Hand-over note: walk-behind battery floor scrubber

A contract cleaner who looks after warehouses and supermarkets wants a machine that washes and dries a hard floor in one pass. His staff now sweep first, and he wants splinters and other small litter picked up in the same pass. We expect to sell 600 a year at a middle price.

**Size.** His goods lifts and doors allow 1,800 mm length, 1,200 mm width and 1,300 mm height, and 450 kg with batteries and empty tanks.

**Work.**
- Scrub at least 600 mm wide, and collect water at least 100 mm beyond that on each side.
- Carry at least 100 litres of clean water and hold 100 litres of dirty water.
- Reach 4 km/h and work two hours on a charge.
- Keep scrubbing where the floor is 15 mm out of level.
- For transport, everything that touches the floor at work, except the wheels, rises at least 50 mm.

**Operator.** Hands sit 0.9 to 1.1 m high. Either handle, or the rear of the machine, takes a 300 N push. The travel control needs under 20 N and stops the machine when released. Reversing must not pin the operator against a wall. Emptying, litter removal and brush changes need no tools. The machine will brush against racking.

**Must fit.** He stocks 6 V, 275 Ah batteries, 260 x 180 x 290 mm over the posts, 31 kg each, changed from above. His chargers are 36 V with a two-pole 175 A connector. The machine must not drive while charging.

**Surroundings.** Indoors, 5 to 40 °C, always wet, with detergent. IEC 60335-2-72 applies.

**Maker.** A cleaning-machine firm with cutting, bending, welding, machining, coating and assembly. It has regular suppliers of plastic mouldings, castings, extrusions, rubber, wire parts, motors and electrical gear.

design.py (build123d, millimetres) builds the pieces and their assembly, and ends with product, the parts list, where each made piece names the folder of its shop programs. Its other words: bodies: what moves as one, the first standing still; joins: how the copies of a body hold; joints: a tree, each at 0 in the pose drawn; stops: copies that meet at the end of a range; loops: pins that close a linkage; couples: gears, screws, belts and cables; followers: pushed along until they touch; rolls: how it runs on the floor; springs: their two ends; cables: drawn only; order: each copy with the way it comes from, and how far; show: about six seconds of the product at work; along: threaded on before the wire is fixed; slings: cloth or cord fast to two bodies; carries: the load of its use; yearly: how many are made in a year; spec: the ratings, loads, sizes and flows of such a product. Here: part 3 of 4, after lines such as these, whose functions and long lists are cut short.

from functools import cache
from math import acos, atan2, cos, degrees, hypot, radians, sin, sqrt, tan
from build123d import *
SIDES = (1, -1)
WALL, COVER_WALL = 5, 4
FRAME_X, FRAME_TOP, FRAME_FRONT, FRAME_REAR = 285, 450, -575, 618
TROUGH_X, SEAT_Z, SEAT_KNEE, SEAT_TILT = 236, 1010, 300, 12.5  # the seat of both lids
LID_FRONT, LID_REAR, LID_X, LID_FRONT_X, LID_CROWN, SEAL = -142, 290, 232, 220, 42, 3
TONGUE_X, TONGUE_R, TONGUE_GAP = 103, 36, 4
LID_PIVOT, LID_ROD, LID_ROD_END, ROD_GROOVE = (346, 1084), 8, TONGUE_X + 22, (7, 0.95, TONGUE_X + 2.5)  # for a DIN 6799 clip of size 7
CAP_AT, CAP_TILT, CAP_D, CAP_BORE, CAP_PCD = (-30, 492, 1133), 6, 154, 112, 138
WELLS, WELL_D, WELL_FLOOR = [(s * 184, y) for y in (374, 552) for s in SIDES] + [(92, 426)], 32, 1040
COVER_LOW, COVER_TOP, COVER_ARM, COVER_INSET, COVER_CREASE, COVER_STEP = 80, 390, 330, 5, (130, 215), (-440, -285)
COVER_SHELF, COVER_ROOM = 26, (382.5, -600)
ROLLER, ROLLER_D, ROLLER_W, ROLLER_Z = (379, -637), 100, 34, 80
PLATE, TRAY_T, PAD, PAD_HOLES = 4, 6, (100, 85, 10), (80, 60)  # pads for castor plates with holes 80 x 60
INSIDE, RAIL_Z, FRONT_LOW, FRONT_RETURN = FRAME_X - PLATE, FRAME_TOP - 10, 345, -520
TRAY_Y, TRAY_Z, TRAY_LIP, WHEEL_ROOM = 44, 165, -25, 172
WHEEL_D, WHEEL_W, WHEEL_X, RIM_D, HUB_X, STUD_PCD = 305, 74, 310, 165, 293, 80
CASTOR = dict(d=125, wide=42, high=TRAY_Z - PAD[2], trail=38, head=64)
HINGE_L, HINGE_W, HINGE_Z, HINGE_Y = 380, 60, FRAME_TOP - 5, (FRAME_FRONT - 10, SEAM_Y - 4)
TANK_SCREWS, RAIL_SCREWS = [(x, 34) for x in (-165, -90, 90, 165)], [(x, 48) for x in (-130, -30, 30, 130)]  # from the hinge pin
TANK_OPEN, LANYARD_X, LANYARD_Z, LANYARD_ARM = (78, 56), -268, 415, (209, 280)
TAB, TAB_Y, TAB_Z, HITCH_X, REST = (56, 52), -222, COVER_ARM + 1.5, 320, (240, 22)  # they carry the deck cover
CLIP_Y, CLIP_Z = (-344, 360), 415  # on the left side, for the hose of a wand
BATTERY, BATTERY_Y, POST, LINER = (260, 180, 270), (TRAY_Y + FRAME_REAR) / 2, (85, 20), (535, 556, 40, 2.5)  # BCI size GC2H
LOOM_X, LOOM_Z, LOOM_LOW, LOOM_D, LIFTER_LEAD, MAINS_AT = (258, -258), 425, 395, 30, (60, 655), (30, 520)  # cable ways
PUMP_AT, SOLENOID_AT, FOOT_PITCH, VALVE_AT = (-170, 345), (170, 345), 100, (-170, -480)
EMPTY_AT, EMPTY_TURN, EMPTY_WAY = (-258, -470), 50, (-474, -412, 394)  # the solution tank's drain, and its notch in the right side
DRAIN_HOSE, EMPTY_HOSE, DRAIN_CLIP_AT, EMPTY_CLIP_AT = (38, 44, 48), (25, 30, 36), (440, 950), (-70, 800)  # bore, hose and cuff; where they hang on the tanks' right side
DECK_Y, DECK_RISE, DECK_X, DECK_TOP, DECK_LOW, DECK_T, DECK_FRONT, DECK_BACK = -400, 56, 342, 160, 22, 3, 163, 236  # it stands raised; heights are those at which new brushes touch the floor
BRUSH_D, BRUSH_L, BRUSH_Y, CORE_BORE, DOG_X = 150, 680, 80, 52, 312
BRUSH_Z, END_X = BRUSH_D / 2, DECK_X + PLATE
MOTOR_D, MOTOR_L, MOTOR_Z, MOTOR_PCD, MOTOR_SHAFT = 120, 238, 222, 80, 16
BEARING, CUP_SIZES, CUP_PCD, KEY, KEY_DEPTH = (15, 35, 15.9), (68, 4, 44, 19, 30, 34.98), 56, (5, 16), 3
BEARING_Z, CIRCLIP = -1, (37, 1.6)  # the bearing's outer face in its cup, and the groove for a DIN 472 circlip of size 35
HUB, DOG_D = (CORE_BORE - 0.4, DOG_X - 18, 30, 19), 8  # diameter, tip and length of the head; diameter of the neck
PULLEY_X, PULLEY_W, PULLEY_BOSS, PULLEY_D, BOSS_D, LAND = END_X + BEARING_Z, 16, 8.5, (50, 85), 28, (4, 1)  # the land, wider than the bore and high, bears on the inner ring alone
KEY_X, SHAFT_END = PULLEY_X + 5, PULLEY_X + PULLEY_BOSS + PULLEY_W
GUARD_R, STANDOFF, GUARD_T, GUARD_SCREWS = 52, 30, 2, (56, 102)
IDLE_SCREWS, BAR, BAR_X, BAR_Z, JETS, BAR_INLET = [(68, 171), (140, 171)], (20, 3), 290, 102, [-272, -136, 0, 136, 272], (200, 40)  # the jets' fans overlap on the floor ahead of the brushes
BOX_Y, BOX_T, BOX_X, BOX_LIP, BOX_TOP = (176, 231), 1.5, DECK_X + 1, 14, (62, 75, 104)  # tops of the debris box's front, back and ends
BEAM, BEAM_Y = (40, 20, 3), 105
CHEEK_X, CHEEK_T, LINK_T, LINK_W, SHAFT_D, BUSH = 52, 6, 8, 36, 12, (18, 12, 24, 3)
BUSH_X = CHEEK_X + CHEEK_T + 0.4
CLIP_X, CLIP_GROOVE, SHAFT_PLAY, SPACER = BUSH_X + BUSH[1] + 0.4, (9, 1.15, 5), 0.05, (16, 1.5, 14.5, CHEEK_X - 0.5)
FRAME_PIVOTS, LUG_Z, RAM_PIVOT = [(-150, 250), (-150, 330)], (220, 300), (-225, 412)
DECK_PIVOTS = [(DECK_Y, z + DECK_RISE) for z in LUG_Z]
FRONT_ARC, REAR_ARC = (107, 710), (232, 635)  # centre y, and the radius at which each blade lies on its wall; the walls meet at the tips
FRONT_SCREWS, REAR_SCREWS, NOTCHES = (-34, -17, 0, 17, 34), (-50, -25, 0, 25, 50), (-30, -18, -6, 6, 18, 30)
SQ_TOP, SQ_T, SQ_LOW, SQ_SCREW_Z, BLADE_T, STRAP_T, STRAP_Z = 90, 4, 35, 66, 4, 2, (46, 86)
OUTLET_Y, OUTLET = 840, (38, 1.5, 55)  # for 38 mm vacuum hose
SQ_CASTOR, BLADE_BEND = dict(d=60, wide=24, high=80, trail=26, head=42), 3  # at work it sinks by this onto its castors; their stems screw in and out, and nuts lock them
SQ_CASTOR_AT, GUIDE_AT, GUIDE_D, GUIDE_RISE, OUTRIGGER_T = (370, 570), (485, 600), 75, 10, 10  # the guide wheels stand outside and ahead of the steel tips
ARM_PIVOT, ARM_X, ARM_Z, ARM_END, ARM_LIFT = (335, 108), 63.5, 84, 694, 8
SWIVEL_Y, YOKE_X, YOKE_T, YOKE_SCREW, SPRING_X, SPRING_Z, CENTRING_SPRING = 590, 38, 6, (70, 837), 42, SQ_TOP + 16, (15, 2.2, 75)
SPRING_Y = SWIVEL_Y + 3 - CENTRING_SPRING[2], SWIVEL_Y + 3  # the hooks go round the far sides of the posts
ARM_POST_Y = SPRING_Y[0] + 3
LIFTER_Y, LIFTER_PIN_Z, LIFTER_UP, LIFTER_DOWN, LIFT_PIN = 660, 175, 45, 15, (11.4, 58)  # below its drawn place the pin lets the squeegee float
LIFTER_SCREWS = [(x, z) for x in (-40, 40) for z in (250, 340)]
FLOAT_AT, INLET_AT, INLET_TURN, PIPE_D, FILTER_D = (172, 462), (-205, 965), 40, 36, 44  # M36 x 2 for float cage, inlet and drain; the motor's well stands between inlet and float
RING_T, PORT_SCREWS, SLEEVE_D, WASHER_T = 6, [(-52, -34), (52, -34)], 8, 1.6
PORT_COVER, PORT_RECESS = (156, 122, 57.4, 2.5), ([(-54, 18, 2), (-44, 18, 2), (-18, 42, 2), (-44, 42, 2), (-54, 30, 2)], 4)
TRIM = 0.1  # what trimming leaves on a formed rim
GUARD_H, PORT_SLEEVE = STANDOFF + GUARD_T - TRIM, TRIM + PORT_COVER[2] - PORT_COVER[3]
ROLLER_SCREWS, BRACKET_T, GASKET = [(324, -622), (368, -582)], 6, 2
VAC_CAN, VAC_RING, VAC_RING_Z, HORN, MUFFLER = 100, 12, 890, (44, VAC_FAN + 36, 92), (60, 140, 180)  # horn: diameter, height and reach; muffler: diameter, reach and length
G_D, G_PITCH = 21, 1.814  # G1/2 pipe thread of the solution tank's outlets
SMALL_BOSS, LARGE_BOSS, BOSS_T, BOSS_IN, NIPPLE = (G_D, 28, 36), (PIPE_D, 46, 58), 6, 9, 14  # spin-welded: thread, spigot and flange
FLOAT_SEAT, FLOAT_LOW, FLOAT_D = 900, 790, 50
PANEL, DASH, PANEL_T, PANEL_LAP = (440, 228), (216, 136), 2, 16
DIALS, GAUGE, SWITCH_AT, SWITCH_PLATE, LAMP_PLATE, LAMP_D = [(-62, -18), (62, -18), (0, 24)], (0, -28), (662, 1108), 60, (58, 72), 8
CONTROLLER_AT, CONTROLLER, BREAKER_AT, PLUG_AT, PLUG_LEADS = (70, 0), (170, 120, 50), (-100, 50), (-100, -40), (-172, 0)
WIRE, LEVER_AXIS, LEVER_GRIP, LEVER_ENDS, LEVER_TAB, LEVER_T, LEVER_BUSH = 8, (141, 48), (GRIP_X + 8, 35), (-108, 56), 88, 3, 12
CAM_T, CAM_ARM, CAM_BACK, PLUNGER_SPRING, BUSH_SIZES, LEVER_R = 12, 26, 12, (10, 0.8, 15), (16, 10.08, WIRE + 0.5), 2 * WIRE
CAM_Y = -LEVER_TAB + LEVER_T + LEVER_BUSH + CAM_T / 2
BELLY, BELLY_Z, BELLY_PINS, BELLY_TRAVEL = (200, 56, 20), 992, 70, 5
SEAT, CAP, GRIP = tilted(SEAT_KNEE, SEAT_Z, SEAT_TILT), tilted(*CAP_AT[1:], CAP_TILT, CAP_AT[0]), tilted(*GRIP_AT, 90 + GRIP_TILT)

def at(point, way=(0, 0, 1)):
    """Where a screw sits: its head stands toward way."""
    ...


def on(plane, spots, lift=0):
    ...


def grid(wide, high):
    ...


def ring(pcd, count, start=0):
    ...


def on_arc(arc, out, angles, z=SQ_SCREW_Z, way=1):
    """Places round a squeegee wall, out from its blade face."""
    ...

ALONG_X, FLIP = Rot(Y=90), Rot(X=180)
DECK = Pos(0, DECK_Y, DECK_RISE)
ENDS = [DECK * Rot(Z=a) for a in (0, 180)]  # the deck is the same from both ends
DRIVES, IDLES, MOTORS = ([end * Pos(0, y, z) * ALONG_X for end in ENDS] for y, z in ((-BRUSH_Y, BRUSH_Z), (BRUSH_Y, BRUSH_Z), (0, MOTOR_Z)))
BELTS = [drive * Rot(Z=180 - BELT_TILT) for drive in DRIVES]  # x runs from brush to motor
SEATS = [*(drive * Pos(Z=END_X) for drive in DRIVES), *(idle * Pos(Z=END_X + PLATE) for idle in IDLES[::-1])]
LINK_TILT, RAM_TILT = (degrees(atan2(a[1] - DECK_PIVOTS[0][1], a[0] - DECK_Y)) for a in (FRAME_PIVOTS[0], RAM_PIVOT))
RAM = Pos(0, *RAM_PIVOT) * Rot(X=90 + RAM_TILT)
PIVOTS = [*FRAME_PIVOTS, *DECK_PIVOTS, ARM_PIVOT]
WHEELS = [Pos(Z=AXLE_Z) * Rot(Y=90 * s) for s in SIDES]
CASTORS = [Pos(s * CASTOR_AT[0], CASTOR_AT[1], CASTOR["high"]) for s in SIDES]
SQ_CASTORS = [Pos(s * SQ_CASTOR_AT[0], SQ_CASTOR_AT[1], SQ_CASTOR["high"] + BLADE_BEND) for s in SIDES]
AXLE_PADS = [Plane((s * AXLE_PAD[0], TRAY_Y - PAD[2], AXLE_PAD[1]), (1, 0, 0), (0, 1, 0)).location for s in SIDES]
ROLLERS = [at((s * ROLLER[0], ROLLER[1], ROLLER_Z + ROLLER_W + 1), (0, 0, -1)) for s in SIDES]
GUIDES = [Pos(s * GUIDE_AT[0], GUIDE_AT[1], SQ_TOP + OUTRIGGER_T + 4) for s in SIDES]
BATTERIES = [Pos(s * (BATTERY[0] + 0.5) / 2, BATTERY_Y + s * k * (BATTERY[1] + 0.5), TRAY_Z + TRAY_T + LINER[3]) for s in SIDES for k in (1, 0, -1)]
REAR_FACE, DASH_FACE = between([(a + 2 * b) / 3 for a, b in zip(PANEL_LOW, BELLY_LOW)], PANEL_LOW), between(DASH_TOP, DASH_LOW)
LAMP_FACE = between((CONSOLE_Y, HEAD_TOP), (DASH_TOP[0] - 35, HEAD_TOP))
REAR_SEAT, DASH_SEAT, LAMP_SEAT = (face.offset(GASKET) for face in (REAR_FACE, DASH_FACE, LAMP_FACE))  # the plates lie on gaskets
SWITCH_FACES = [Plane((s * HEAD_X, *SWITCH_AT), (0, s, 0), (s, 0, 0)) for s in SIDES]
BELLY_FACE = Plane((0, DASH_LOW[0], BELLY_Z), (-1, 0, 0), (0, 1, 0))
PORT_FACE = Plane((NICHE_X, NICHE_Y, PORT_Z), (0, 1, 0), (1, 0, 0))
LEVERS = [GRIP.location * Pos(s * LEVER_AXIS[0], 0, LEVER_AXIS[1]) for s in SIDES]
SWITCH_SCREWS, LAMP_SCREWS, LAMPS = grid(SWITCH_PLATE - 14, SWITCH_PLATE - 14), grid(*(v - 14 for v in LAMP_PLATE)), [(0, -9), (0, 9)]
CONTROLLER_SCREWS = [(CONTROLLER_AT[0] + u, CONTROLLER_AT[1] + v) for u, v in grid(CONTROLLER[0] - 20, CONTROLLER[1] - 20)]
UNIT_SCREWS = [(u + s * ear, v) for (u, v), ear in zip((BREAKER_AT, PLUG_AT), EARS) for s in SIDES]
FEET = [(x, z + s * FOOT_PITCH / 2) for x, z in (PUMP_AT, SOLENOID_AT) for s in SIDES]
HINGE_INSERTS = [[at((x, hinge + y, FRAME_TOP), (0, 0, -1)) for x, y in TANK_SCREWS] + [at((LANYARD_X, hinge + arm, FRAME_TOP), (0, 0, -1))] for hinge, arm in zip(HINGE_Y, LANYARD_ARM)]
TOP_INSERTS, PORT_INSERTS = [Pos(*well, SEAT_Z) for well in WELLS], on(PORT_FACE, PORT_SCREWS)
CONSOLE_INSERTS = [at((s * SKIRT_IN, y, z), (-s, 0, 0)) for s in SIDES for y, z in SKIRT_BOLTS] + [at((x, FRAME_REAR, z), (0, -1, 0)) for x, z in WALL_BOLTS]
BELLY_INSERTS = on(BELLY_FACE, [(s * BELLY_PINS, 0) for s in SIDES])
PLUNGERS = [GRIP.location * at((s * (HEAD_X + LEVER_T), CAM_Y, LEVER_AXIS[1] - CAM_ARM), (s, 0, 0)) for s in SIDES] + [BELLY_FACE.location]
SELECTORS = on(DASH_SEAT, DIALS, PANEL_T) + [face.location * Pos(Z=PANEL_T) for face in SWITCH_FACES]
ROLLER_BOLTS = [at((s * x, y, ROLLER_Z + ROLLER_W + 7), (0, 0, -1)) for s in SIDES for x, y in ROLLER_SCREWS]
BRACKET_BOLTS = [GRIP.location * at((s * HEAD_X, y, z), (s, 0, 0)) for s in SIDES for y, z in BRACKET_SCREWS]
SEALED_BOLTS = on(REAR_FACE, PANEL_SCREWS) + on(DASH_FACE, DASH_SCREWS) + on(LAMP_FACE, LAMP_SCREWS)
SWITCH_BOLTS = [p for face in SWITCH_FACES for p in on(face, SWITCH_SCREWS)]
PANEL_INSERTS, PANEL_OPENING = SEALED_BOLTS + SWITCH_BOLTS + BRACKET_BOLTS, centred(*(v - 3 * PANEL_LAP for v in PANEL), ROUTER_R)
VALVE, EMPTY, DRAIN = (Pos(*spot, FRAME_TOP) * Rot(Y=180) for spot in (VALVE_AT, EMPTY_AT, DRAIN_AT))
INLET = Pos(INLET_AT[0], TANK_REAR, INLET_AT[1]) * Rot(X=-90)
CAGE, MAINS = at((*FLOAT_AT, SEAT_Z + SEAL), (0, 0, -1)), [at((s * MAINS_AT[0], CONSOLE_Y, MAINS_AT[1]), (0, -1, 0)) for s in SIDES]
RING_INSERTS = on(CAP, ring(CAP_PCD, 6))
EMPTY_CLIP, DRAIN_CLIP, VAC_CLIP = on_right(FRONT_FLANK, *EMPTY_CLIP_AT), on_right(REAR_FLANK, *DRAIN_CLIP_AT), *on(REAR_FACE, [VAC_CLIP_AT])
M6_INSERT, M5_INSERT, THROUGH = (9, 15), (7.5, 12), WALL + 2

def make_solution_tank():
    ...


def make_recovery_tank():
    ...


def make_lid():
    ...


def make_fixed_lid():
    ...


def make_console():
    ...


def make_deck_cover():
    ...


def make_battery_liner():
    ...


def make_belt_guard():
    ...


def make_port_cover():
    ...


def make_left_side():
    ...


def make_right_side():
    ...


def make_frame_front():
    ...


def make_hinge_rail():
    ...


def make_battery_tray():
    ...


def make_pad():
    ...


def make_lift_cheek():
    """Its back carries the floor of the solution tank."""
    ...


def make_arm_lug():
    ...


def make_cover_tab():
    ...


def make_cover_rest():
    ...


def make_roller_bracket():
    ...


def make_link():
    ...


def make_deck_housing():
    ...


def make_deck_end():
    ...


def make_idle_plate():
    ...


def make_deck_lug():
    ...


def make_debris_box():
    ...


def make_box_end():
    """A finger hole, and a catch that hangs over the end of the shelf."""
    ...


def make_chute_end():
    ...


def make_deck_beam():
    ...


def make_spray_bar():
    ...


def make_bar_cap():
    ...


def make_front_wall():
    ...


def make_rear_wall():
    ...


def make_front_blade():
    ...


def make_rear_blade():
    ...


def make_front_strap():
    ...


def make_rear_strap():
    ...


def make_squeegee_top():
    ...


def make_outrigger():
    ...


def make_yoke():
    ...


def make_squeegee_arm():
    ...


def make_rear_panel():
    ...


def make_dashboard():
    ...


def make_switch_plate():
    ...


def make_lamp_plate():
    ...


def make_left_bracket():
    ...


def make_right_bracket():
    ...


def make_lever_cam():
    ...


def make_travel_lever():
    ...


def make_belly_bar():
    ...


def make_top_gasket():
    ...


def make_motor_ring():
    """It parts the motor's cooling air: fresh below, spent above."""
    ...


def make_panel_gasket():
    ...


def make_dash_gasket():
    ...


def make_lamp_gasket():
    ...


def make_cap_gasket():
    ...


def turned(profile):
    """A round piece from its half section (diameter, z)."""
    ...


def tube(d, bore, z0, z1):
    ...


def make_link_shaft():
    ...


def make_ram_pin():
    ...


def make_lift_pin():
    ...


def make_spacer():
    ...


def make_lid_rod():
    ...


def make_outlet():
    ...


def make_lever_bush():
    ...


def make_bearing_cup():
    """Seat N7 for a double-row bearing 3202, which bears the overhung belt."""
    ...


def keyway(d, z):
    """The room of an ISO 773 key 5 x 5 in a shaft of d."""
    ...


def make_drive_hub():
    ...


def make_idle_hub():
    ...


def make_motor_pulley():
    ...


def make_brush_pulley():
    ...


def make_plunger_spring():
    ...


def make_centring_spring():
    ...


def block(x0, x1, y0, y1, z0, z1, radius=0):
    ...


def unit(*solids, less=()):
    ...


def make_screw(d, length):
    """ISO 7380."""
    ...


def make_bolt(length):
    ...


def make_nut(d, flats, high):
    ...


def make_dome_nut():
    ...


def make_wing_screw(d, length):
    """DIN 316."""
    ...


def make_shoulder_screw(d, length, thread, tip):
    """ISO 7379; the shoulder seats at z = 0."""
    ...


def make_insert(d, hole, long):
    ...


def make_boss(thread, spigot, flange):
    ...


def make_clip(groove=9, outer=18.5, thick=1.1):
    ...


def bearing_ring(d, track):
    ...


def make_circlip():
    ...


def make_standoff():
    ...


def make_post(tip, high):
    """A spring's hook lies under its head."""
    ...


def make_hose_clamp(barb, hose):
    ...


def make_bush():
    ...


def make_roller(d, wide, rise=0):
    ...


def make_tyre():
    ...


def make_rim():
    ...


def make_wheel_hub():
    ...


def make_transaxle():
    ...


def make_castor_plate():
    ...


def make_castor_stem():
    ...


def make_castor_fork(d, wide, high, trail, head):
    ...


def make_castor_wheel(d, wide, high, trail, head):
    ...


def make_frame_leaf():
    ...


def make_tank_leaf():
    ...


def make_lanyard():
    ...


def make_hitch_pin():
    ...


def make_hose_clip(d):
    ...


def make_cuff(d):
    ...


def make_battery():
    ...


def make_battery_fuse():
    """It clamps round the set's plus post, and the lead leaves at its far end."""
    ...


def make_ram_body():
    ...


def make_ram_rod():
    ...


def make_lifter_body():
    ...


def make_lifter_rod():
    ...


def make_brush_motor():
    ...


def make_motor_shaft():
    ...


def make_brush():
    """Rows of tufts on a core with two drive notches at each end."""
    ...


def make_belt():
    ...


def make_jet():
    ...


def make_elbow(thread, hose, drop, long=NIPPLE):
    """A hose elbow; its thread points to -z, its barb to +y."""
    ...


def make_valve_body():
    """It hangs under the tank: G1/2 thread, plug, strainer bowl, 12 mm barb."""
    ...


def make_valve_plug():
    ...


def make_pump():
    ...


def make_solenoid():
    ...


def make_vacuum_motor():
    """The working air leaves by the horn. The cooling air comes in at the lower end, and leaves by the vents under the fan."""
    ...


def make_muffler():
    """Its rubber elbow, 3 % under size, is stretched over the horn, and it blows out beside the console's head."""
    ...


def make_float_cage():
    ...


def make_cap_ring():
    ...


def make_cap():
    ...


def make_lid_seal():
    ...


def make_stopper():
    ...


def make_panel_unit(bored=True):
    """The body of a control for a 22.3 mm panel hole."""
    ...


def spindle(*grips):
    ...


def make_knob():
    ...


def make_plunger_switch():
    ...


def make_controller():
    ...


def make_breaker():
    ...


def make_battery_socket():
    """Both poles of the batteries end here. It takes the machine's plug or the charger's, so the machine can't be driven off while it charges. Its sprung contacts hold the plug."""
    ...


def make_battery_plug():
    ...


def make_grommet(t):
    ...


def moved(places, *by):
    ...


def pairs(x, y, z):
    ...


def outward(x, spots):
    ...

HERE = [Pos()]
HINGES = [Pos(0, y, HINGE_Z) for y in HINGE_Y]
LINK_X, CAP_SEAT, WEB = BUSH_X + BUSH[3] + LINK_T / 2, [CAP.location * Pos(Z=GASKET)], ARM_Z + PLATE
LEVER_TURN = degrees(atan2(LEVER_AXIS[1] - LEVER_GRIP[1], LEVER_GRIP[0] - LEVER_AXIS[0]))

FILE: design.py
HOSE_CLIPS, LARGE_CLIPS = [Pos(FRAME_X, y, CLIP_Z) * ALONG_X for y in CLIP_Y] + [EMPTY_CLIP], [DRAIN_CLIP, VAC_CLIP]

DRAIN_CUFF, EMPTY_CUFF = (clip * Pos(Z=hose[2] / 2 + 6) * Rot(X=-90) for clip, hose in ((DRAIN_CLIP, DRAIN_HOSE), (EMPTY_CLIP, EMPTY_HOSE)))
DRAIN_ELBOW, EMPTY_ELBOW, INLET_ELBOW = (boss * Pos(Z=BOSS_T) * Rot(Z=-turn) for boss, turn in ((DRAIN, 0), (EMPTY, EMPTY_TURN), (INLET, INLET_TURN)))
DROP, PLUG, BREAKER, CONTROL = FRAME_TOP - BOSS_T - CLIP_Z, *on(REAR_SEAT, [PLUG_AT, BREAKER_AT, CONTROLLER_AT])
PANEL_UNITS = SELECTORS + on(DASH_SEAT, [GAUGE], PANEL_T)
PUMP, SOLENOID = (Pos(x, TRAY_Y, z) * Rot(X=90) for x, z in (PUMP_AT, SOLENOID_AT))
BAR_AT = DECK * Pos(0, -DECK_FRONT - BAR[0] / 2, BAR_Z)
VALVE_TOP, BAR_ELBOW = Pos(*VALVE_AT, FRAME_TOP - BOSS_T), BAR_AT * Pos(BAR_INLET[0], 0, BAR[0] / 2) * Rot(Z=90)
BARBS = [PUMP * at((68, 48 * s, 44), (0, s, 0)) for s in SIDES] + [SOLENOID * at((32 * s, 0, 20), (s, 0, 0)) for s in SIDES] + [BAR_ELBOW * at((0, 22, BAR_INLET[1]), (0, 1, 0)), VALVE_TOP * at((0, 35, -70), (0, 1, 0))]
WASHERS = moved(PORT_INSERTS, 0, 0, TRIM + PORT_COVER[2]) + [Pos(*well, WELL_FLOOR) for well in WELLS]
PLACES = {
    "Left side": [Pos(FRAME_X - PLATE / 2)], "Right side": [Pos(PLATE / 2 - FRAME_X)], "Hinge rail": [Pos(Z=RAIL_Z - TRAY_T)],
    "Pad": CASTORS + AXLE_PADS, "Lift cheek": pairs(CHEEK_X + CHEEK_T / 2, 0, 0), "Arm lug": pairs(ARM_X + 0.8 + CHEEK_T / 2, 0, 0),
    "Cover tab": [Pos(s * FRAME_X, TAB_Y, z) * Rot(Z=90 - 90 * s) for z in (TAB_Z, COVER_ARM - COVER_SHELF - PLATE) for s in SIDES],
    "Cover rest": [Pos(0, FRAME_FRONT, COVER_TOP - COVER_SHELF - PLATE)],
    "Wheel hub": WHEELS, "Rim": WHEELS, "Tyre": WHEELS, "Wheel nut": [wheel * Pos(*p, HUB_X + 4) for wheel in WHEELS for p in ring(STUD_PCD, 3)],
    "Axle bolt": [pad * Pos(*p, -8) * FLIP for pad in AXLE_PADS for p in grid(*PAD_HOLES)],
    "Castor plate": CASTORS, "Castor fork": CASTORS, "Castor wheel": CASTORS, "Castor bolt": [pad * Pos(*p, -3) * FLIP for pad in CASTORS for p in grid(*PAD_HOLES)],
    "Hose clip": HOSE_CLIPS, "Large clip": LARGE_CLIPS, "Clip screw": moved(HOSE_CLIPS + LARGE_CLIPS, 0, 0, 3), "Clip insert": [EMPTY_CLIP, *LARGE_CLIPS], "Drain plug": [DRAIN_CUFF], "Solution plug": [EMPTY_CUFF],
    "Pump": [PUMP], "Solenoid valve": [SOLENOID], "Foot screw": [at((x, TRAY_Y - 4, z), (0, -1, 0)) for x, z in FEET],
    "Battery liner": [Pos(0, BATTERY_Y, TRAY_Z + TRAY_T + LINER[2]) * FLIP], "Battery": BATTERIES, "Battery fuse": [BATTERIES[0] * Pos(POST[0], 50, BATTERY[2])],
    "Deck housing": [DECK], "Debris box": [DECK], "Deck end": ENDS, "Idle plate": ENDS, "Deck lug": pairs(CHEEK_X + CHEEK_T / 2, DECK_Y, DECK_RISE),
    "Box end": pairs(BOX_X + BOX_T / 2, DECK_Y, DECK_RISE), "Chute end": pairs(DECK_X + DECK_T / 2, DECK_Y, DECK_RISE), "Bar cap": [BAR_AT * p for p in outward(BAR_X, [(0, 0)])],
    "Spray bar": [BAR_AT], "Jet": [BAR_AT * Pos(x, 0, -BAR[0] / 2) * FLIP for x in JETS], "Bar elbow": [BAR_ELBOW], "Hose clamp": BARBS,
    "Deck beam": [DECK * Pos(0, BEAM_Y, DECK_TOP + BEAM[1] / 2)],
    "Weld nut": [end * at((DECK_X, *p), (-1, 0, 0)) for end in ENDS for p in IDLE_SCREWS],
    "Brush motor": MOTORS, "Motor shaft": MOTORS, "Motor screw": [motor * Pos(*p, END_X) for motor in MOTORS for p in ring(MOTOR_PCD, 4)],
    "Motor pulley": moved(MOTORS, 0, 0, PULLEY_X), "Brush pulley": moved(DRIVES, 0, 0, PULLEY_X), "Motor key": MOTORS, "Brush key": DRIVES, "Belt": BELTS,
    "End washer": moved(MOTORS + DRIVES, 0, 0, SHAFT_END) + moved(SEATS[2:], 0, 0, BEARING_Z), "End screw": moved(MOTORS + DRIVES, 0, 0, SHAFT_END + WASHER_T) + moved(SEATS[2:], 0, 0, BEARING_Z + WASHER_T),
    "Bearing cup": SEATS, "Outer ring": moved(SEATS, 0, 0, BEARING_Z - BEARING[2]), "Inner ring": moved(SEATS, 0, 0, BEARING_Z - BEARING[2]), "Circlip": moved(SEATS, 0, 0, BEARING_Z),
    "Cup screw": [seat * Pos(*p, CUP_SIZES[1]) for seat in SEATS for p in ring(CUP_PCD, 3)],
    "Drive hub": DRIVES, "Idle hub": IDLES[::-1], "Brush": DRIVES, "Drive pin": [axle * Pos(-32.5, 0, DOG_X) * ALONG_X for axle in DRIVES + IDLES[::-1]],
    "Idle screw": [end * Pos(END_X + PLATE, *p) * ALONG_X for end in ENDS for p in IDLE_SCREWS],
    "Belt guard": moved(BELTS, 0, 0, END_X + TRIM), "Standoff": [belt * Pos(u, 0, END_X) for belt in BELTS for u in GUARD_SCREWS], "Guard screw": [belt * Pos(u, 0, END_X + TRIM + GUARD_H) for belt in BELTS for u in GUARD_SCREWS],
    "Link": [Pos(s * LINK_X, *pivot) * Rot(X=LINK_TILT) for pivot in DECK_PIVOTS for s in SIDES], "Link bush": outward(BUSH_X, [p for two in zip(FRAME_PIVOTS, DECK_PIVOTS) for p in two]),
    "Link shaft": [Pos(0, *pivot) * ALONG_X for pivot in PIVOTS], "Ram pin": [Pos(0, *RAM_PIVOT) * ALONG_X], "Shaft clip": outward(CLIP_X, PIVOTS) + outward(BUSH_X, [RAM_PIVOT]) + outward(LIFT_PIN[0], [(LIFTER_Y, LIFTER_PIN_Z)]),
    "Deck actuator": [RAM], "Deck rod": [RAM], "Spacer": outward(0, [RAM_PIVOT, DECK_PIVOTS[0]]),
    "Roller bracket": [Pos(Z=ROLLER_Z + ROLLER_W + 4) * Rot(Y=a) for a in (0, 180)], "Roller": ROLLERS, "Roller axle": ROLLERS, "Roller nut": [roller * Pos(Z=-BRACKET_T) * FLIP for roller in ROLLERS],
    "Roller insert": ROLLER_BOLTS, "Roller screw": moved(ROLLER_BOLTS, 0, 0, BRACKET_T), "Hitch pin": pairs(HITCH_X, TAB_Y, TAB_Z + PLATE),
    "Squeegee actuator": [Pos(0, LIFTER_Y)], "Squeegee rod": [Pos(0, LIFTER_Y)], "Lift pin": [Pos(0, LIFTER_Y, LIFTER_PIN_Z) * ALONG_X],
    "Actuator screw": [at((x, FRAME_REAR + 6, z), (0, 1, 0)) for x, z in LIFTER_SCREWS],
    "Yoke": [Pos(Z=SQ_TOP)], "Thrust washer": [Pos(0, SWIVEL_Y, WEB)], "Swivel washer": [Pos(0, SWIVEL_Y, SQ_TOP + YOKE_T)], "Swivel pin": [Pos(0, SWIVEL_Y, WEB)], "Swivel nut": [Pos(0, SWIVEL_Y, ARM_Z) * FLIP],
    "Yoke post": pairs(SPRING_X, SWIVEL_Y, SQ_TOP + YOKE_T), "Arm post": pairs(SPRING_X, ARM_POST_Y, WEB), "Post nut": [p * FLIP for p in pairs(SPRING_X, ARM_POST_Y, ARM_Z)],
    "Centring spring": [at((s * SPRING_X, SPRING_Y[0], SPRING_Z), (0, 1, 0)) for s in SIDES], "Yoke nut": [p * FLIP for p in pairs(*YOKE_SCREW, SQ_TOP - SQ_T)],
    "Squeegee top": [Pos(Z=SQ_TOP - SQ_T)], "Outlet": [Pos(0, OUTLET_Y, SQ_TOP)], "Yoke screw": pairs(*YOKE_SCREW, SQ_TOP + YOKE_T),
    "Outrigger": [Pos(Z=SQ_TOP + OUTRIGGER_T / 2) * Rot(Y=a) for a in (0, 180)],
    "Blade screw": on_arc(FRONT_ARC, -BLADE_T - STRAP_T, FRONT_SCREWS, way=-1) + on_arc(REAR_ARC, BLADE_T + STRAP_T, REAR_SCREWS),
    "Small castor stem": SQ_CASTORS, "Small castor fork": SQ_CASTORS, "Small castor wheel": SQ_CASTORS, "Stem nut": pairs(*SQ_CASTOR_AT, SQ_TOP + OUTRIGGER_T), "Guide washer": pairs(*GUIDE_AT, SQ_TOP + OUTRIGGER_T), "Guide wheel": GUIDES, "Guide axle": GUIDES,
    "Frame leaf": HINGES, "Tank leaf": HINGES, "Hinge pin": [hinge * Rot(Y=-90) for hinge in HINGES], "Tank insert": HINGE_INSERTS[0] + HINGE_INSERTS[1], "Tank screw": moved(HINGE_INSERTS[0] + HINGE_INSERTS[1], 0, 0, 2),
    "Rail screw": [Pos(x, hinge + y, RAIL_Z + 2) for hinge in HINGE_Y for x, y in RAIL_SCREWS],
    "Lanyard": [Pos(0, y + arm) for y, arm in zip(HINGE_Y, LANYARD_ARM)], "Lanyard screw": [at((-FRAME_X, y + arm, LANYARD_Z), (-1, 0, 0)) for y, arm in zip(HINGE_Y, LANYARD_ARM)],
    "Small boss": [VALVE, EMPTY], "Large boss": [INLET, DRAIN, CAGE], "Valve body": [VALVE_TOP], "Valve plug": [VALVE_TOP], "Inlet elbow": [INLET_ELBOW],
    "Drain elbow": [DRAIN_ELBOW], "Drain clamp": [DRAIN_ELBOW * at((0, 34, DROP), (0, 1, 0))], "Solution elbow": [EMPTY_ELBOW], "Solution clamp": [EMPTY_ELBOW * at((0, 26, DROP), (0, 1, 0))],
    "Stopper": [PORT_FACE.location], "Port cover": [PORT_FACE.location * Pos(Z=TRIM)], "Port sleeve": PORT_INSERTS, "Top sleeve": TOP_INSERTS, "Washer": WASHERS, "Port screw": moved(WASHERS[:2], 0, 0, WASHER_T), "Fitting insert": TOP_INSERTS + PORT_INSERTS,
    "Lid seal": [SEAT.location], "Lid washer": outward(TONGUE_X + 0.5, [LID_PIVOT]), "Rod clip": outward(ROD_GROOVE[2], [LID_PIVOT])[:1], "Lid rod": [Pos(0, *LID_PIVOT) * ALONG_X], "Top gasket": [Pos(Z=SEAT_Z)], "Top screw": moved(WASHERS[2:], 0, 0, WASHER_T),
    "Vacuum motor": [Pos(*CAP_AT[:2])], "Muffler": [Pos(*CAP_AT[:2])], "Motor ring": [Pos(*CAP_AT[:2], VAC_RING_Z)], "Air filter": [Pos(*CAP_AT[:2], SEAT_Z + SEAL + WALL)], "Float cage": [Pos(*FLOAT_AT)], "Float ball": [Pos(*FLOAT_AT, FLOAT_LOW + FLOAT_D / 2)],
    "Cap gasket": [CAP.location], "Cap ring": CAP_SEAT, "Filter cap": CAP_SEAT, "Ring insert": RING_INSERTS, "Ring screw": moved(RING_INSERTS, 0, 0, GASKET + RING_T),
    "Console insert": CONSOLE_INSERTS + BELLY_INSERTS, "Console screw": moved(CONSOLE_INSERTS[:4], 0, 0, PLATE) + moved(CONSOLE_INSERTS[4:], 0, 0, TRAY_T), "Panel insert": PANEL_INSERTS,
    "Grommet": [at((x, y, z), (0, -1, 0)) for y, z in ((FRAME_REAR - TRAY_T, LOOM_Z), (TRAY_Y, LOOM_LOW)) for x in LOOM_X], "Console grommet": MAINS, "Panel grommet": on(REAR_SEAT, [PLUG_LEADS], PANEL_T),
    "Panel gasket": [REAR_FACE.location], "Dash gasket": [DASH_FACE.location], "Lamp gasket": [LAMP_FACE.location],
    "Rear panel": [REAR_SEAT.location], "Dashboard": [DASH_SEAT.location], "Lamp plate": [LAMP_SEAT.location], "Switch plate": [face.location for face in SWITCH_FACES],

    "Panel screw": moved(SEALED_BOLTS, 0, 0, GASKET + PANEL_T) + moved(SWITCH_BOLTS, 0, 0, PANEL_T) + moved(BRACKET_BOLTS, 0, 0, LEVER_T), "Lamp": on(LAMP_SEAT, LAMPS, PANEL_T), "Lamp nut": [p * FLIP for p in on(LAMP_SEAT, LAMPS)],
    "Controller": [CONTROL], "Battery socket": [PLUG], "Battery plug": [PLUG], "Breaker": [BREAKER], "Unit screw": on(REAR_SEAT, CONTROLLER_SCREWS + UNIT_SCREWS, PANEL_T),
    "Potentiometer": SELECTORS[:2], "Dial knob": SELECTORS[:2], "Mode switch": SELECTORS[2:3], "Mode knob": SELECTORS[2:3], "Key switch": SELECTORS[3:4], "Key": SELECTORS[3:4],
    "Direction switch": SELECTORS[4:], "Direction lever": SELECTORS[4:], "Battery gauge": PANEL_UNITS[5:], "Panel nut": [p * Pos(Z=-PANEL_T) * FLIP for p in PANEL_UNITS],
    "Left bracket": [GRIP.location], "Right bracket": [GRIP.location], "Travel lever": [axis * Rot(Y=90 - s * (90 - LEVER_TURN)) for s, axis in zip(SIDES, LEVERS)],
    "Lever bush": [axis * at((0, y, 0), (0, 1, 0)) for axis in LEVERS for y in (LEVER_TAB, LEVER_T - LEVER_TAB)],
    "Lever cam": [axis * Pos(Y=CAM_Y) * Rot(Z=90 - 90 * s) for s, axis in zip(SIDES, LEVERS)], "Cam screw": [axis * Pos(s * (WIRE / 2 + 8), CAM_Y) * Rot(Y=90 * s) for s, axis in zip(SIDES, LEVERS)],
    "Push-on washer": [axis * at((0, s * y, 0), (0, s, 0)) for axis in LEVERS for s, y in zip(SIDES, (LEVER_TAB + LEVER_BUSH + 0.4, LEVER_TAB + 0.4))],
    "Plunger switch": PLUNGERS, "Plunger": PLUNGERS, "Switch nut": [p * Pos(Z=-t) * FLIP for p, t in zip(PLUNGERS, (LEVER_T, LEVER_T, WALL))], "Plunger spring": moved(PLUNGERS, 0, 0, 3), "Belly bar": [BELLY_FACE.location], "Belly pin": BELLY_INSERTS,
}


def placed(name, piece):
    """The copies of a piece; what isn't listed is drawn where it sits."""
    return [place * piece for place in PLACES.get(name, HERE)]


if __name__ == "__main__":
    assembly = Compound(children=[
        *placed("Solution tank", make_solution_tank()),  # Solution tank
        *placed("Recovery tank", make_recovery_tank()),  # Recovery tank
        *placed("Lid", make_lid()),  # Lid
        *placed("Fixed lid", make_fixed_lid()),  # Fixed lid
        *placed("Console", make_console()),  # Console
        *placed("Deck cover", make_deck_cover()),  # Deck cover
        *placed("Battery liner", make_battery_liner()),  # Battery liner
        *placed("Belt guard", make_belt_guard()),  # Belt guard
        *placed("Port cover", make_port_cover()),  # Port cover
        *placed("Left side", make_left_side()),  # Left side
        *placed("Right side", make_right_side()),  # Right side
        *placed("Frame front", make_frame_front()),  # Frame front
        *placed("Hinge rail", make_hinge_rail()),  # Hinge rail
        *placed("Battery tray", make_battery_tray()),  # Battery tray
        *placed("Pad", make_pad()),  # Pad
        *placed("Lift cheek", make_lift_cheek()),  # Lift cheek
        *placed("Arm lug", make_arm_lug()),  # Arm lug
        *placed("Cover tab", make_cover_tab()),  # Cover tab
        *placed("Cover rest", make_cover_rest()),  # Cover rest
        *placed("Squeegee arm", make_squeegee_arm()),  # Squeegee arm
        *placed("Rear panel", make_rear_panel()),  # Rear panel
        *placed("Dashboard", make_dashboard()),  # Dashboard
        *placed("Lamp plate", make_lamp_plate()),  # Lamp plate
        *placed("Front strap", make_front_strap()),  # Front strap
        *placed("Belly bar", make_belly_bar()),  # Belly bar
        *placed("Link", make_link()),  # Link
        *placed("Roller bracket", make_roller_bracket()),  # Roller bracket
        *placed("Switch plate", make_switch_plate()),  # Switch plate
        *placed("Left bracket", make_left_bracket()),  # Left bracket
        *placed("Right bracket", make_right_bracket()),  # Right bracket
        *placed("Lever cam", make_lever_cam()),  # Lever cam
        *placed("Travel lever", make_travel_lever()),  # Travel lever
        *placed("Deck housing", make_deck_housing()),  # Deck housing
        *placed("Deck end", make_deck_end()),  # Deck end
        *placed("Deck lug", make_deck_lug()),  # Deck lug
        *placed("Deck beam", make_deck_beam()),  # Deck beam
        *placed("Spray bar", make_spray_bar()),  # Spray bar
        *placed("Bar cap", make_bar_cap()),  # Bar cap
        *placed("Idle plate", make_idle_plate()),  # Idle plate
        *placed("Debris box", make_debris_box()),  # Debris box
        *placed("Box end", make_box_end()),  # Box end
        *placed("Chute end", make_chute_end()),  # Chute end
        *placed("Squeegee top", make_squeegee_top()),  # Squeegee top
        *placed("Front wall", make_front_wall()),  # Front wall
        *placed("Rear wall", make_rear_wall()),  # Rear wall
        *placed("Outlet", make_outlet()),  # Outlet
        *placed("Outrigger", make_outrigger()),  # Outrigger
        *placed("Rear strap", make_rear_strap()),  # Rear strap
        *placed("Yoke", make_yoke()),  # Yoke
        *placed("Lid rod", make_lid_rod()),  # Lid rod
        *placed("Spacer", make_spacer()),  # Spacer
        *placed("Plunger spring", make_plunger_spring()),  # Plunger spring
        *placed("Centring spring", make_centring_spring()),  # Centring spring
        *placed("Link shaft", make_link_shaft()),  # Link shaft
        *placed("Ram pin", make_ram_pin()),  # Ram pin
        *placed("Lift pin", make_lift_pin()),  # Lift pin
        *placed("Drive hub", make_drive_hub()),  # Drive hub
        *placed("Idle hub", make_idle_hub()),  # Idle hub
        *placed("Bearing cup", make_bearing_cup()),  # Bearing cup
        *placed("Motor pulley", make_motor_pulley()),  # Motor pulley
        *placed("Brush pulley", make_brush_pulley()),  # Brush pulley
        *placed("Lever bush", make_lever_bush()),  # Lever bush
        *placed("Front blade", make_front_blade()),  # Front blade
        *placed("Rear blade", make_rear_blade()),  # Rear blade
        *placed("Top gasket", make_top_gasket()),  # Top gasket
        *placed("Cap gasket", make_cap_gasket()),  # Cap gasket
        *placed("Motor ring", make_motor_ring()),  # Motor ring
        *placed("Panel gasket", make_panel_gasket()),  # Panel gasket
        *placed("Dash gasket", make_dash_gasket()),  # Dash gasket
        *placed("Lamp gasket", make_lamp_gasket()),  # Lamp gasket
        *placed("Transaxle", make_transaxle()),  # Transaxle
        *placed("Wheel hub", make_wheel_hub()),  # Wheel hub
        *placed("Rim", make_rim()),  # Rim
        *placed("Tyre", make_tyre()),  # Tyre
        *placed("Wheel nut", make_dome_nut()),  # Wheel nut
        *placed("Axle bolt", make_bolt(16)),  # Axle bolt
        *placed("Castor plate", make_castor_plate()),  # Castor plate
        *placed("Castor fork", make_castor_fork(**CASTOR)),  # Castor fork
        *placed("Castor wheel", make_castor_wheel(**CASTOR)),  # Castor wheel
        *placed("Castor bolt", make_bolt(12)),  # Castor bolt
        *placed("Hose clip", make_hose_clip(EMPTY_HOSE[2])),  # Hose clip
        *placed("Large clip", make_hose_clip(DRAIN_HOSE[2])),  # Large clip
        *placed("Clip screw", make_screw(5, 10)),  # Clip screw
        *placed("Clip insert", make_insert(5, *M5_INSERT)),  # Clip insert
        *placed("Drain plug", make_cuff(DRAIN_HOSE[2])),  # Drain plug
        *placed("Solution plug", make_cuff(EMPTY_HOSE[2])),  # Solution plug
        *placed("Pump", make_pump()),  # Pump
        *placed("Solenoid valve", make_solenoid()),  # Solenoid valve
        *placed("Foot screw", make_screw(5, 10)),  # Foot screw
        *placed("Battery", make_battery()),  # Battery
        *placed("Battery fuse", make_battery_fuse()),  # Battery fuse
        *placed("Weld nut", make_nut(6, 10, 5.2)),  # Weld nut
        *placed("Hose clamp", make_hose_clamp(12, 16)),  # Hose clamp
        *placed("Drain clamp", make_hose_clamp(*DRAIN_HOSE[:2])),  # Drain clamp
        *placed("Solution clamp", make_hose_clamp(*EMPTY_HOSE[:2])),  # Solution clamp
        *placed("Jet", make_jet()),  # Jet
        *placed("Bar elbow", make_elbow(10, 12, BAR_INLET[1], 6)),  # Bar elbow
        *placed("Brush motor", make_brush_motor()),  # Brush motor
        *placed("Motor shaft", make_motor_shaft()),  # Motor shaft
        *placed("Motor screw", make_screw(6, 12)),  # Motor screw
        *placed("Motor key", keyway(MOTOR_SHAFT, KEY_X)),  # Motor key
        *placed("Brush key", keyway(BEARING[0], KEY_X)),  # Brush key
        *placed("Belt", make_belt()),  # Belt
        *placed("End washer", tube(18, 6.4, 0, 1.6)),  # End washer
        *placed("End screw", make_screw(6, 12)),  # End screw
        *placed("Outer ring", bearing_ring(BEARING[1], 21.5)),  # Outer ring
        *placed("Inner ring", bearing_ring(BEARING[0], 21.5)),  # Inner ring
        *placed("Circlip", make_circlip()),  # Circlip
        *placed("Cup screw", make_screw(4, 8)),  # Cup screw
        *placed("Brush", make_brush()),  # Brush
        *placed("Drive pin", tube(DOG_D + 0.08, 5, 0, 65)),  # Drive pin
        *placed("Idle screw", make_wing_screw(6, 16)),  # Idle screw
        *placed("Standoff", make_standoff()),  # Standoff
        *placed("Guard screw", make_screw(4, 8)),  # Guard screw
        *placed("Link bush", make_bush()),  # Link bush
        *placed("Shaft clip", make_clip()),  # Shaft clip
        *placed("Deck actuator", make_ram_body()),  # Deck actuator
        *placed("Deck rod", make_ram_rod()),  # Deck rod
        *placed("Roller", make_roller(ROLLER_D, ROLLER_W)),  # Roller
        *placed("Roller axle", make_shoulder_screw(10, 30, 8, 13)),  # Roller axle
        *placed("Roller nut", make_nut(8, 13, 6.8)),  # Roller nut
        *placed("Roller insert", make_insert(6, *M6_INSERT)),  # Roller insert
        *placed("Roller screw", make_screw(6, 16)),  # Roller screw
        *placed("Hitch pin", make_hitch_pin()),  # Hitch pin
        *placed("Squeegee actuator", make_lifter_body()),  # Squeegee actuator
        *placed("Squeegee rod", make_lifter_rod()),  # Squeegee rod
        *placed("Actuator screw", make_screw(6, 12)),  # Actuator screw
        *placed("Thrust washer", tube(60, 10.5, 0, 2)),  # Thrust washer
        *placed("Swivel washer", tube(20, 10.5, 0, 1.5)),  # Swivel washer
        *placed("Swivel pin", make_shoulder_screw(10, 10, 8, 13)),  # Swivel pin
        *placed("Swivel nut", make_nut(8, 13, 6.8)),  # Swivel nut
        *placed("Yoke post", make_post(YOKE_T, SPRING_Z - SQ_TOP - YOKE_T)),  # Yoke post
        *placed("Arm post", make_post(12, SPRING_Z - WEB)),  # Arm post
        *placed("Post nut", unit(make_nut(6, 10, 5.2), tube(9.4, 6, 5.2, 7))),  # Post nut
        *placed("Yoke screw", make_wing_screw(8, 20)),  # Yoke screw
        *placed("Yoke nut", make_nut(8, 13, 6.8)),  # Yoke nut
        *placed("Blade screw", make_screw(4, 10)),  # Blade screw
        *placed("Small castor stem", make_castor_stem()),  # Small castor stem
        *placed("Small castor fork", make_castor_fork(**SQ_CASTOR)),  # Small castor fork
        *placed("Small castor wheel", make_castor_wheel(**SQ_CASTOR)),  # Small castor wheel
        *placed("Stem nut", make_nut(10, 16, 8.4)),  # Stem nut
        *placed("Guide washer", tube(21, 8.4, 0, 4)),  # Guide washer
        *placed("Guide wheel", make_roller(GUIDE_D, 30, GUIDE_RISE)),  # Guide wheel
        *placed("Guide axle", make_shoulder_screw(10, 30 + GUIDE_RISE, 8, 13)),  # Guide axle
        *placed("Frame leaf", make_frame_leaf()),  # Frame leaf
        *placed("Tank leaf", make_tank_leaf()),  # Tank leaf
        *placed("Hinge pin", tube(5.05, 0, -HINGE_L / 2, HINGE_L / 2)),  # Hinge pin
        *placed("Tank insert", make_insert(6, *M6_INSERT)),  # Tank insert
        *placed("Tank screw", make_screw(6, 12)),  # Tank screw
        *placed("Rail screw", make_screw(6, 8)),  # Rail screw
        *placed("Lanyard", make_lanyard()),  # Lanyard
        *placed("Lanyard screw", make_screw(6, 12)),  # Lanyard screw
        *placed("Small boss", make_boss(*SMALL_BOSS)),  # Small boss
        *placed("Large boss", make_boss(*LARGE_BOSS)),  # Large boss
        *placed("Valve body", make_valve_body()),  # Valve body
        *placed("Valve plug", make_valve_plug()),  # Valve plug
        *placed("Drain elbow", make_elbow(PIPE_D, DRAIN_HOSE[0], DROP)),  # Drain elbow
        *placed("Solution elbow", make_elbow(G_D, EMPTY_HOSE[0], DROP)),  # Solution elbow
        *placed("Inlet elbow", make_elbow(PIPE_D, 38, 22)),  # Inlet elbow
        *placed("Stopper", make_stopper()),  # Stopper
        *placed("Port sleeve", tube(12, 6.4, 0, PORT_SLEEVE)),  # Port sleeve
        *placed("Top sleeve", tube(SLEEVE_D, 6.4, 0, WELL_FLOOR - SEAT_Z)),  # Top sleeve
        *placed("Washer", tube(18, 6.4, 0, WASHER_T)),  # Washer
        *placed("Port screw", make_screw(6, 70)),  # Port screw
        *placed("Fitting insert", make_insert(6, *M6_INSERT)),  # Fitting insert
        *placed("Lid seal", make_lid_seal()),  # Lid seal
        *placed("Top screw", make_screw(6, 40)),  # Top screw
        *placed("Vacuum motor", make_vacuum_motor()),  # Vacuum motor
        *placed("Muffler", make_muffler()),  # Muffler
        *placed("Air filter", turned([(36, -WALL), (FILTER_D + 2, -WALL), (FILTER_D + 2, 0), (90, 0), (90, 90), (0, 90), (0, 76), (36, 76)])),  # Air filter
        *placed("Lid washer", tube(16, 8.4, 0, WASHER_T)),  # Lid washer
        *placed("Rod clip", make_clip(7, 14, 0.9)),  # Rod clip
        *placed("Float cage", make_float_cage()),  # Float cage
        *placed("Float ball", Solid.make_sphere(FLOAT_D / 2)),  # Float ball
        *placed("Cap ring", make_cap_ring()),  # Cap ring
        *placed("Filter cap", make_cap()),  # Filter cap
        *placed("Ring insert", make_insert(5, *M5_INSERT)),  # Ring insert
        *placed("Ring screw", make_screw(5, 16)),  # Ring screw
        *placed("Console insert", make_insert(6, *M6_INSERT)),  # Console insert
        *placed("Console screw", make_screw(6, 16)),  # Console screw
        *placed("Grommet", make_grommet(TRAY_T)),  # Grommet
        *placed("Console grommet", make_grommet(WALL)),  # Console grommet
        *placed("Panel grommet", make_grommet(PANEL_T)),  # Panel grommet
        *placed("Panel insert", make_insert(5, *M5_INSERT)),  # Panel insert
        *placed("Panel screw", make_screw(5, 10)),  # Panel screw
        *placed("Lamp", turned([(0, -20), (LAMP_D, -20), (LAMP_D, 0), (11, 0), (9, 3), (0, 4)])),  # Lamp
        *placed("Lamp nut", make_nut(LAMP_D, 13, 4)),  # Lamp nut
        *placed("Controller", make_controller()),  # Controller
        *placed("Unit screw", make_screw(5, 10)),  # Unit screw
        *placed("Battery socket", make_battery_socket()),  # Battery socket
        *placed("Battery plug", make_battery_plug()),  # Battery plug
        *placed("Potentiometer", make_panel_unit()),  # Potentiometer
        *placed("Dial knob", make_knob()),  # Dial knob
        *placed("Mode switch", make_panel_unit()),  # Mode switch
        *placed("Mode knob", make_knob()),  # Mode knob
        *placed("Key switch", make_panel_unit()),  # Key switch
        *placed("Key", spindle(block(-11, 11, -1.5, 1.5, 5, 26))),  # Key
        *placed("Direction switch", make_panel_unit()),  # Direction switch
        *placed("Direction lever", spindle(block(-7, 7, -7, 7, 4.3, 52, 3), block(-12, 12, -7, 18, 40, 54, 5))),  # Direction lever
        *placed("Battery gauge", make_panel_unit(False)),  # Battery gauge
        *placed("Breaker", make_breaker()),  # Breaker
        *placed("Panel nut", make_nut(22, 27, 4)),  # Panel nut
        *placed("Cam screw", tube(5, 0, -8, 0)),  # Cam screw
        *placed("Push-on washer", tube(15, WIRE - 0.3, 0, 0.3)),  # Push-on washer

        *placed("Plunger switch", make_plunger_switch()),  # Plunger switch
        *placed("Switch nut", make_nut(12, 18, 6)),  # Switch nut

        *placed("Plunger", tube(6, 0, -7, 3 + PLUNGER_SPRING[2])),  # Plunger
        *placed("Belly pin", make_shoulder_screw(8, BELLY[2], 6, 11)),  # Belly pin
    ])


# ---- The product
MADE = [  # material, finish, pieces
    ("HDPE", "#c4c6c8 plastic", "Solution tank, Recovery tank, Lid, Fixed lid, Console, Deck cover"),
    ("HDPE", "black plastic", "Battery liner"),
    ("ABS", "#55585b plastic", "Belt guard, Port cover"),
    ("mild steel S235", "#4a4d50 paint", "Left side, Right side, Frame front, Hinge rail, Battery tray, Pad, Lift cheek, Arm lug, Cover tab, Cover rest, Squeegee arm, Rear panel, Dashboard, Lamp plate, Front strap, Belly bar"),
    ("mild steel S235", "zinc steel", "Link, Roller bracket, Switch plate, Left bracket, Right bracket, Lever cam"),
    ("mild steel S235", "#3a3c3e paint", "Travel lever"),
    ("stainless steel 304", "stainless steel", "Deck housing, Deck end, Deck lug, Deck beam, Spray bar, Bar cap, Idle plate, Debris box, Box end, Chute end, Squeegee top, Front wall, Rear wall, Outlet, Outrigger, Rear strap, Yoke, Lid rod, Spacer, Plunger spring, Centring spring"),
    ("stainless steel 420", "stainless steel", "Link shaft, Ram pin, Lift pin"),
    ("stainless steel 303", "stainless steel", "Drive hub, Idle hub"),
    ("aluminium 6061-T6", "aluminium", "Bearing cup, Motor pulley, Brush pulley"),
    ("acetal (POM)", "white plastic", "Lever bush"),
    ("rubber NR", "#a9a9a4 rubber", "Front blade, Rear blade"),
    ("foam", "dark grey", "Top gasket, Cap gasket, Motor ring, Panel gasket, Dash gasket, Lamp gasket"),
]


def thread(male, d, pitch, z0, z1, spots=((0, 0),)):
    return [{"male": male, "d": d, "pitch": pitch, "from": [*p, z0], "to": [*p, z1]} for p in spots]


def bought(what, finish="stainless steel", grams=None, threads=None, material=None, **more):
    return {"bought": what, "finish": finish, **{k: v for k, v in dict(grams=grams, threads=threads, material=material).items() if v}, **more}


BLACK, ZINC, GREY = "black plastic", "zinc steel", "#b4b6b8 rubber"
AXLE, WHEEL = "transaxle 36 V 600 W with differential and brake, 80 rpm", "pneumatic wheel 305 x 74, three holes on PCD 80"
BIG_CASTOR, SMALL_CASTOR = "swivel castor 125 x 42 polyurethane, plate 100 x 85, 200 kg", "swivel castor 60 x 24 with M10 stem"
MOTOR, HINGE = "permanent-magnet motor 36 V 750 W 1800 rpm", "take-apart continuous hinge, stainless, 380 long"
RAM_UNIT, LIFTER = "linear actuator 36 V 4000 N, self-locking, stroke 50, with slotted rod eye", "linear actuator 36 V 2700 N, self-locking, foot mounted, stroke 60"
VALVE_UNIT, FLOAT, DECK_PLATE = "shut-off valve with strainer, G1/2 to 12 mm barb", "float shut-off cage with ball", "screw-in inspection cap, 100 mm"
POT, MODE, KEY_UNIT, DIRECTION = (f"{kind} for a 22 mm hole" for kind in ("potentiometer 5k with knob", "five-way selector switch", "key switch", "two-way lever switch"))
CONNECTOR = "two-pole battery connector 175 A, panel socket and plug with handle"
PLUNGER, BODY_THREAD = "sealed plunger switch M12, 6 mm overtravel", thread(True, 22, 1.5, 0, -12)
BOUGHT = {
    "Axle bolt": bought("ISO4017 M8x16 with locking patch", ZINC), "Castor bolt": bought("ISO4017 M8x12 with locking patch", ZINC), "Wheel nut": bought("DIN1587 M12", "chrome"),
    "Cup screw, Guard screw": bought("ISO7380 M4x8 with locking patch"), "Blade screw": bought("ISO7380 M4x10"), "Foot screw, Clip screw": bought("ISO7380 M5x10 with locking patch"),
    "Unit screw, Panel screw": bought("ISO7380 M5x10"), "Ring screw": bought("ISO7380 M5x16"), "Rail screw": bought("ISO7380 M6x8 with locking patch"),
    "Motor screw, End screw, Lanyard screw, Tank screw, Actuator screw": bought("ISO7380 M6x12 with locking patch"), "Roller screw, Console screw": bought("ISO7380 M6x16 with locking patch"),
    "Top screw": bought("ISO7380 M6x40"), "Port screw": bought("ISO7380 M6x70"), "Cam screw": bought("ISO4026 M5x8 with locking patch"),
    "Weld nut": bought("ISO4032 M6", material="stainless steel 304"), "Yoke nut": bought("ISO4032 M8", material="stainless steel 304"), "Post nut": bought("ISO7040 M6"),
    "Roller nut, Swivel nut": bought("ISO4032 M8"), "Stem nut": bought("ISO4032 M10"), "Lamp nut": bought("ISO4035 M8x0.75"), "Switch nut": bought("ISO4035 M12x1"),
    "Shaft clip": bought("DIN6799 9"), "Rod clip": bought("DIN6799 7"), "Circlip": bought("bore circlip DIN 472 35 x 1.5, groove 37 x 1.6", material="stainless spring steel 301"),
    "Drive pin": bought("slotted spring pin ISO 8752 8x65"), "Outer ring, Inner ring": bought("double-row angular contact ball bearing 3202-2RS, stainless, 15 x 35 x 15.9"),
    "Idle screw": bought("wing screw DIN 316 M6x16 with locking patch", threads=thread(True, 6, 1, 0, -16)),
    "Yoke screw": bought("wing screw DIN 316 M8x20 with locking patch", threads=thread(True, 8, 1.25, 0, -20)),
    "Standoff": bought("male-female hexagon standoff M4 x 30 + 6", threads=thread(True, 4, 0.7, 0, -6) + thread(False, 4, 0.7, STANDOFF, STANDOFF - 10)),
    **{name: bought(f"shoulder screw ISO 7379 10x{long} M8 with locking patch", threads=thread(True, 8, 1.25, 0, -13)) for name, long in (("Roller axle", 30), ("Guide axle", 30 + GUIDE_RISE))},
    "Swivel pin": bought("shoulder screw ISO 7379 10x10 M8", threads=thread(True, 8, 1.25, 0, -13)), "Belly pin": bought("shoulder screw ISO 7379 8x20 M6", threads=thread(True, 6, 1, 0, -11)),
    "Tank insert, Fitting insert, Console insert, Roller insert": bought("closed-end knurled brass heat-set insert M6", "brass", threads=thread(False, 6, 1, 0, -13)),
    "Panel insert, Ring insert, Clip insert": bought("closed-end knurled brass heat-set insert M5", "brass", threads=thread(False, 5, 0.8, 0, -10)),
    "Small boss": bought("spin-weld boss G1/2", "white plastic", threads=thread(False, G_D, G_PITCH, BOSS_T, -BOSS_IN), material="HDPE"),
    "Large boss": bought("spin-weld boss M36x2", "white plastic", threads=thread(False, PIPE_D, 2, BOSS_T, -BOSS_IN), material="HDPE"),
    "Yoke post": bought("spring anchor post M6x6 with locking patch", threads=thread(True, 6, 1, 0, -YOKE_T)), "Arm post": bought("spring anchor post M6x12", threads=thread(True, 6, 1, 0, -12)),
    "Hose clamp": bought("worm-drive hose clamp 12 to 20"), "Solution clamp": bought("worm-drive hose clamp 25 to 40"), "Drain clamp": bought("worm-drive hose clamp 32 to 50"),
    "Guide washer": bought("thick washer DIN 7349 M8"), "Panel nut": bought("panel nut M22x1.5", BLACK, 3, thread(False, 22, 1.5, 0, 4)),
    "End washer": bought("large washer ISO 7093 M6"), "Motor key, Brush key": bought("parallel key A 5x5x16"), "Link bush": bought("flanged sintered bush 12x18x12", "bronze"),
    "Thrust washer": bought("PTFE washer 10.5x60x2", "white plastic", material="PTFE"), "Swivel washer": bought("PTFE washer 10.5x20x1.5", "white plastic", material="PTFE"),
    "Hitch pin": bought("hitch pin 12x50 with button head", ZINC), "Hose clip": bought("hose clip 36", BLACK, material="PA6"), "Large clip": bought("hose clip 48", BLACK, material="PA6"),
    **{name: bought(f"rubber grommet 30 x 24 for a {t} mm panel", "black rubber", material="rubber EPDM", flexible=True) for name, t in (("Grommet", TRAY_T), ("Console grommet", WALL), ("Panel grommet", PANEL_T))},
    "Transaxle": bought(AXLE, "dark grey paint", 16000), "Wheel hub": bought(AXLE, ZINC, 1500, thread(True, 12, 1.75, HUB_X, HUB_X + 17, ring(STUD_PCD, 3))),
    "Rim": bought(WHEEL, "#85888b paint", 1500, material="steel"), "Tyre": bought(WHEEL, GREY, 2000, material="rubber"),
    "Castor plate": bought(BIG_CASTOR, ZINC, 300), "Castor fork": bought(BIG_CASTOR, ZINC, 430), "Castor wheel": bought(BIG_CASTOR, "#b4b6b8 plastic", 400, material="PA6"),
    "Small castor stem": bought(SMALL_CASTOR, ZINC, 50, thread(True, 10, 1.5, 3, 30)), "Small castor fork": bought(SMALL_CASTOR, ZINC, 80), "Small castor wheel": bought(SMALL_CASTOR, "#85888b plastic", 50, material="PA6"),
    "Roller": bought("bumper wheel 100 x 34", "#333436 plastic", 220, material="PA6"), "Guide wheel": bought("bumper wheel 75 x 30 with a 40 hub", "#333436 plastic", 110, material="PA6"),
    "Battery fuse": bought("class T fuse 150 A in a covered clamp for a battery post", "red plastic", 150),
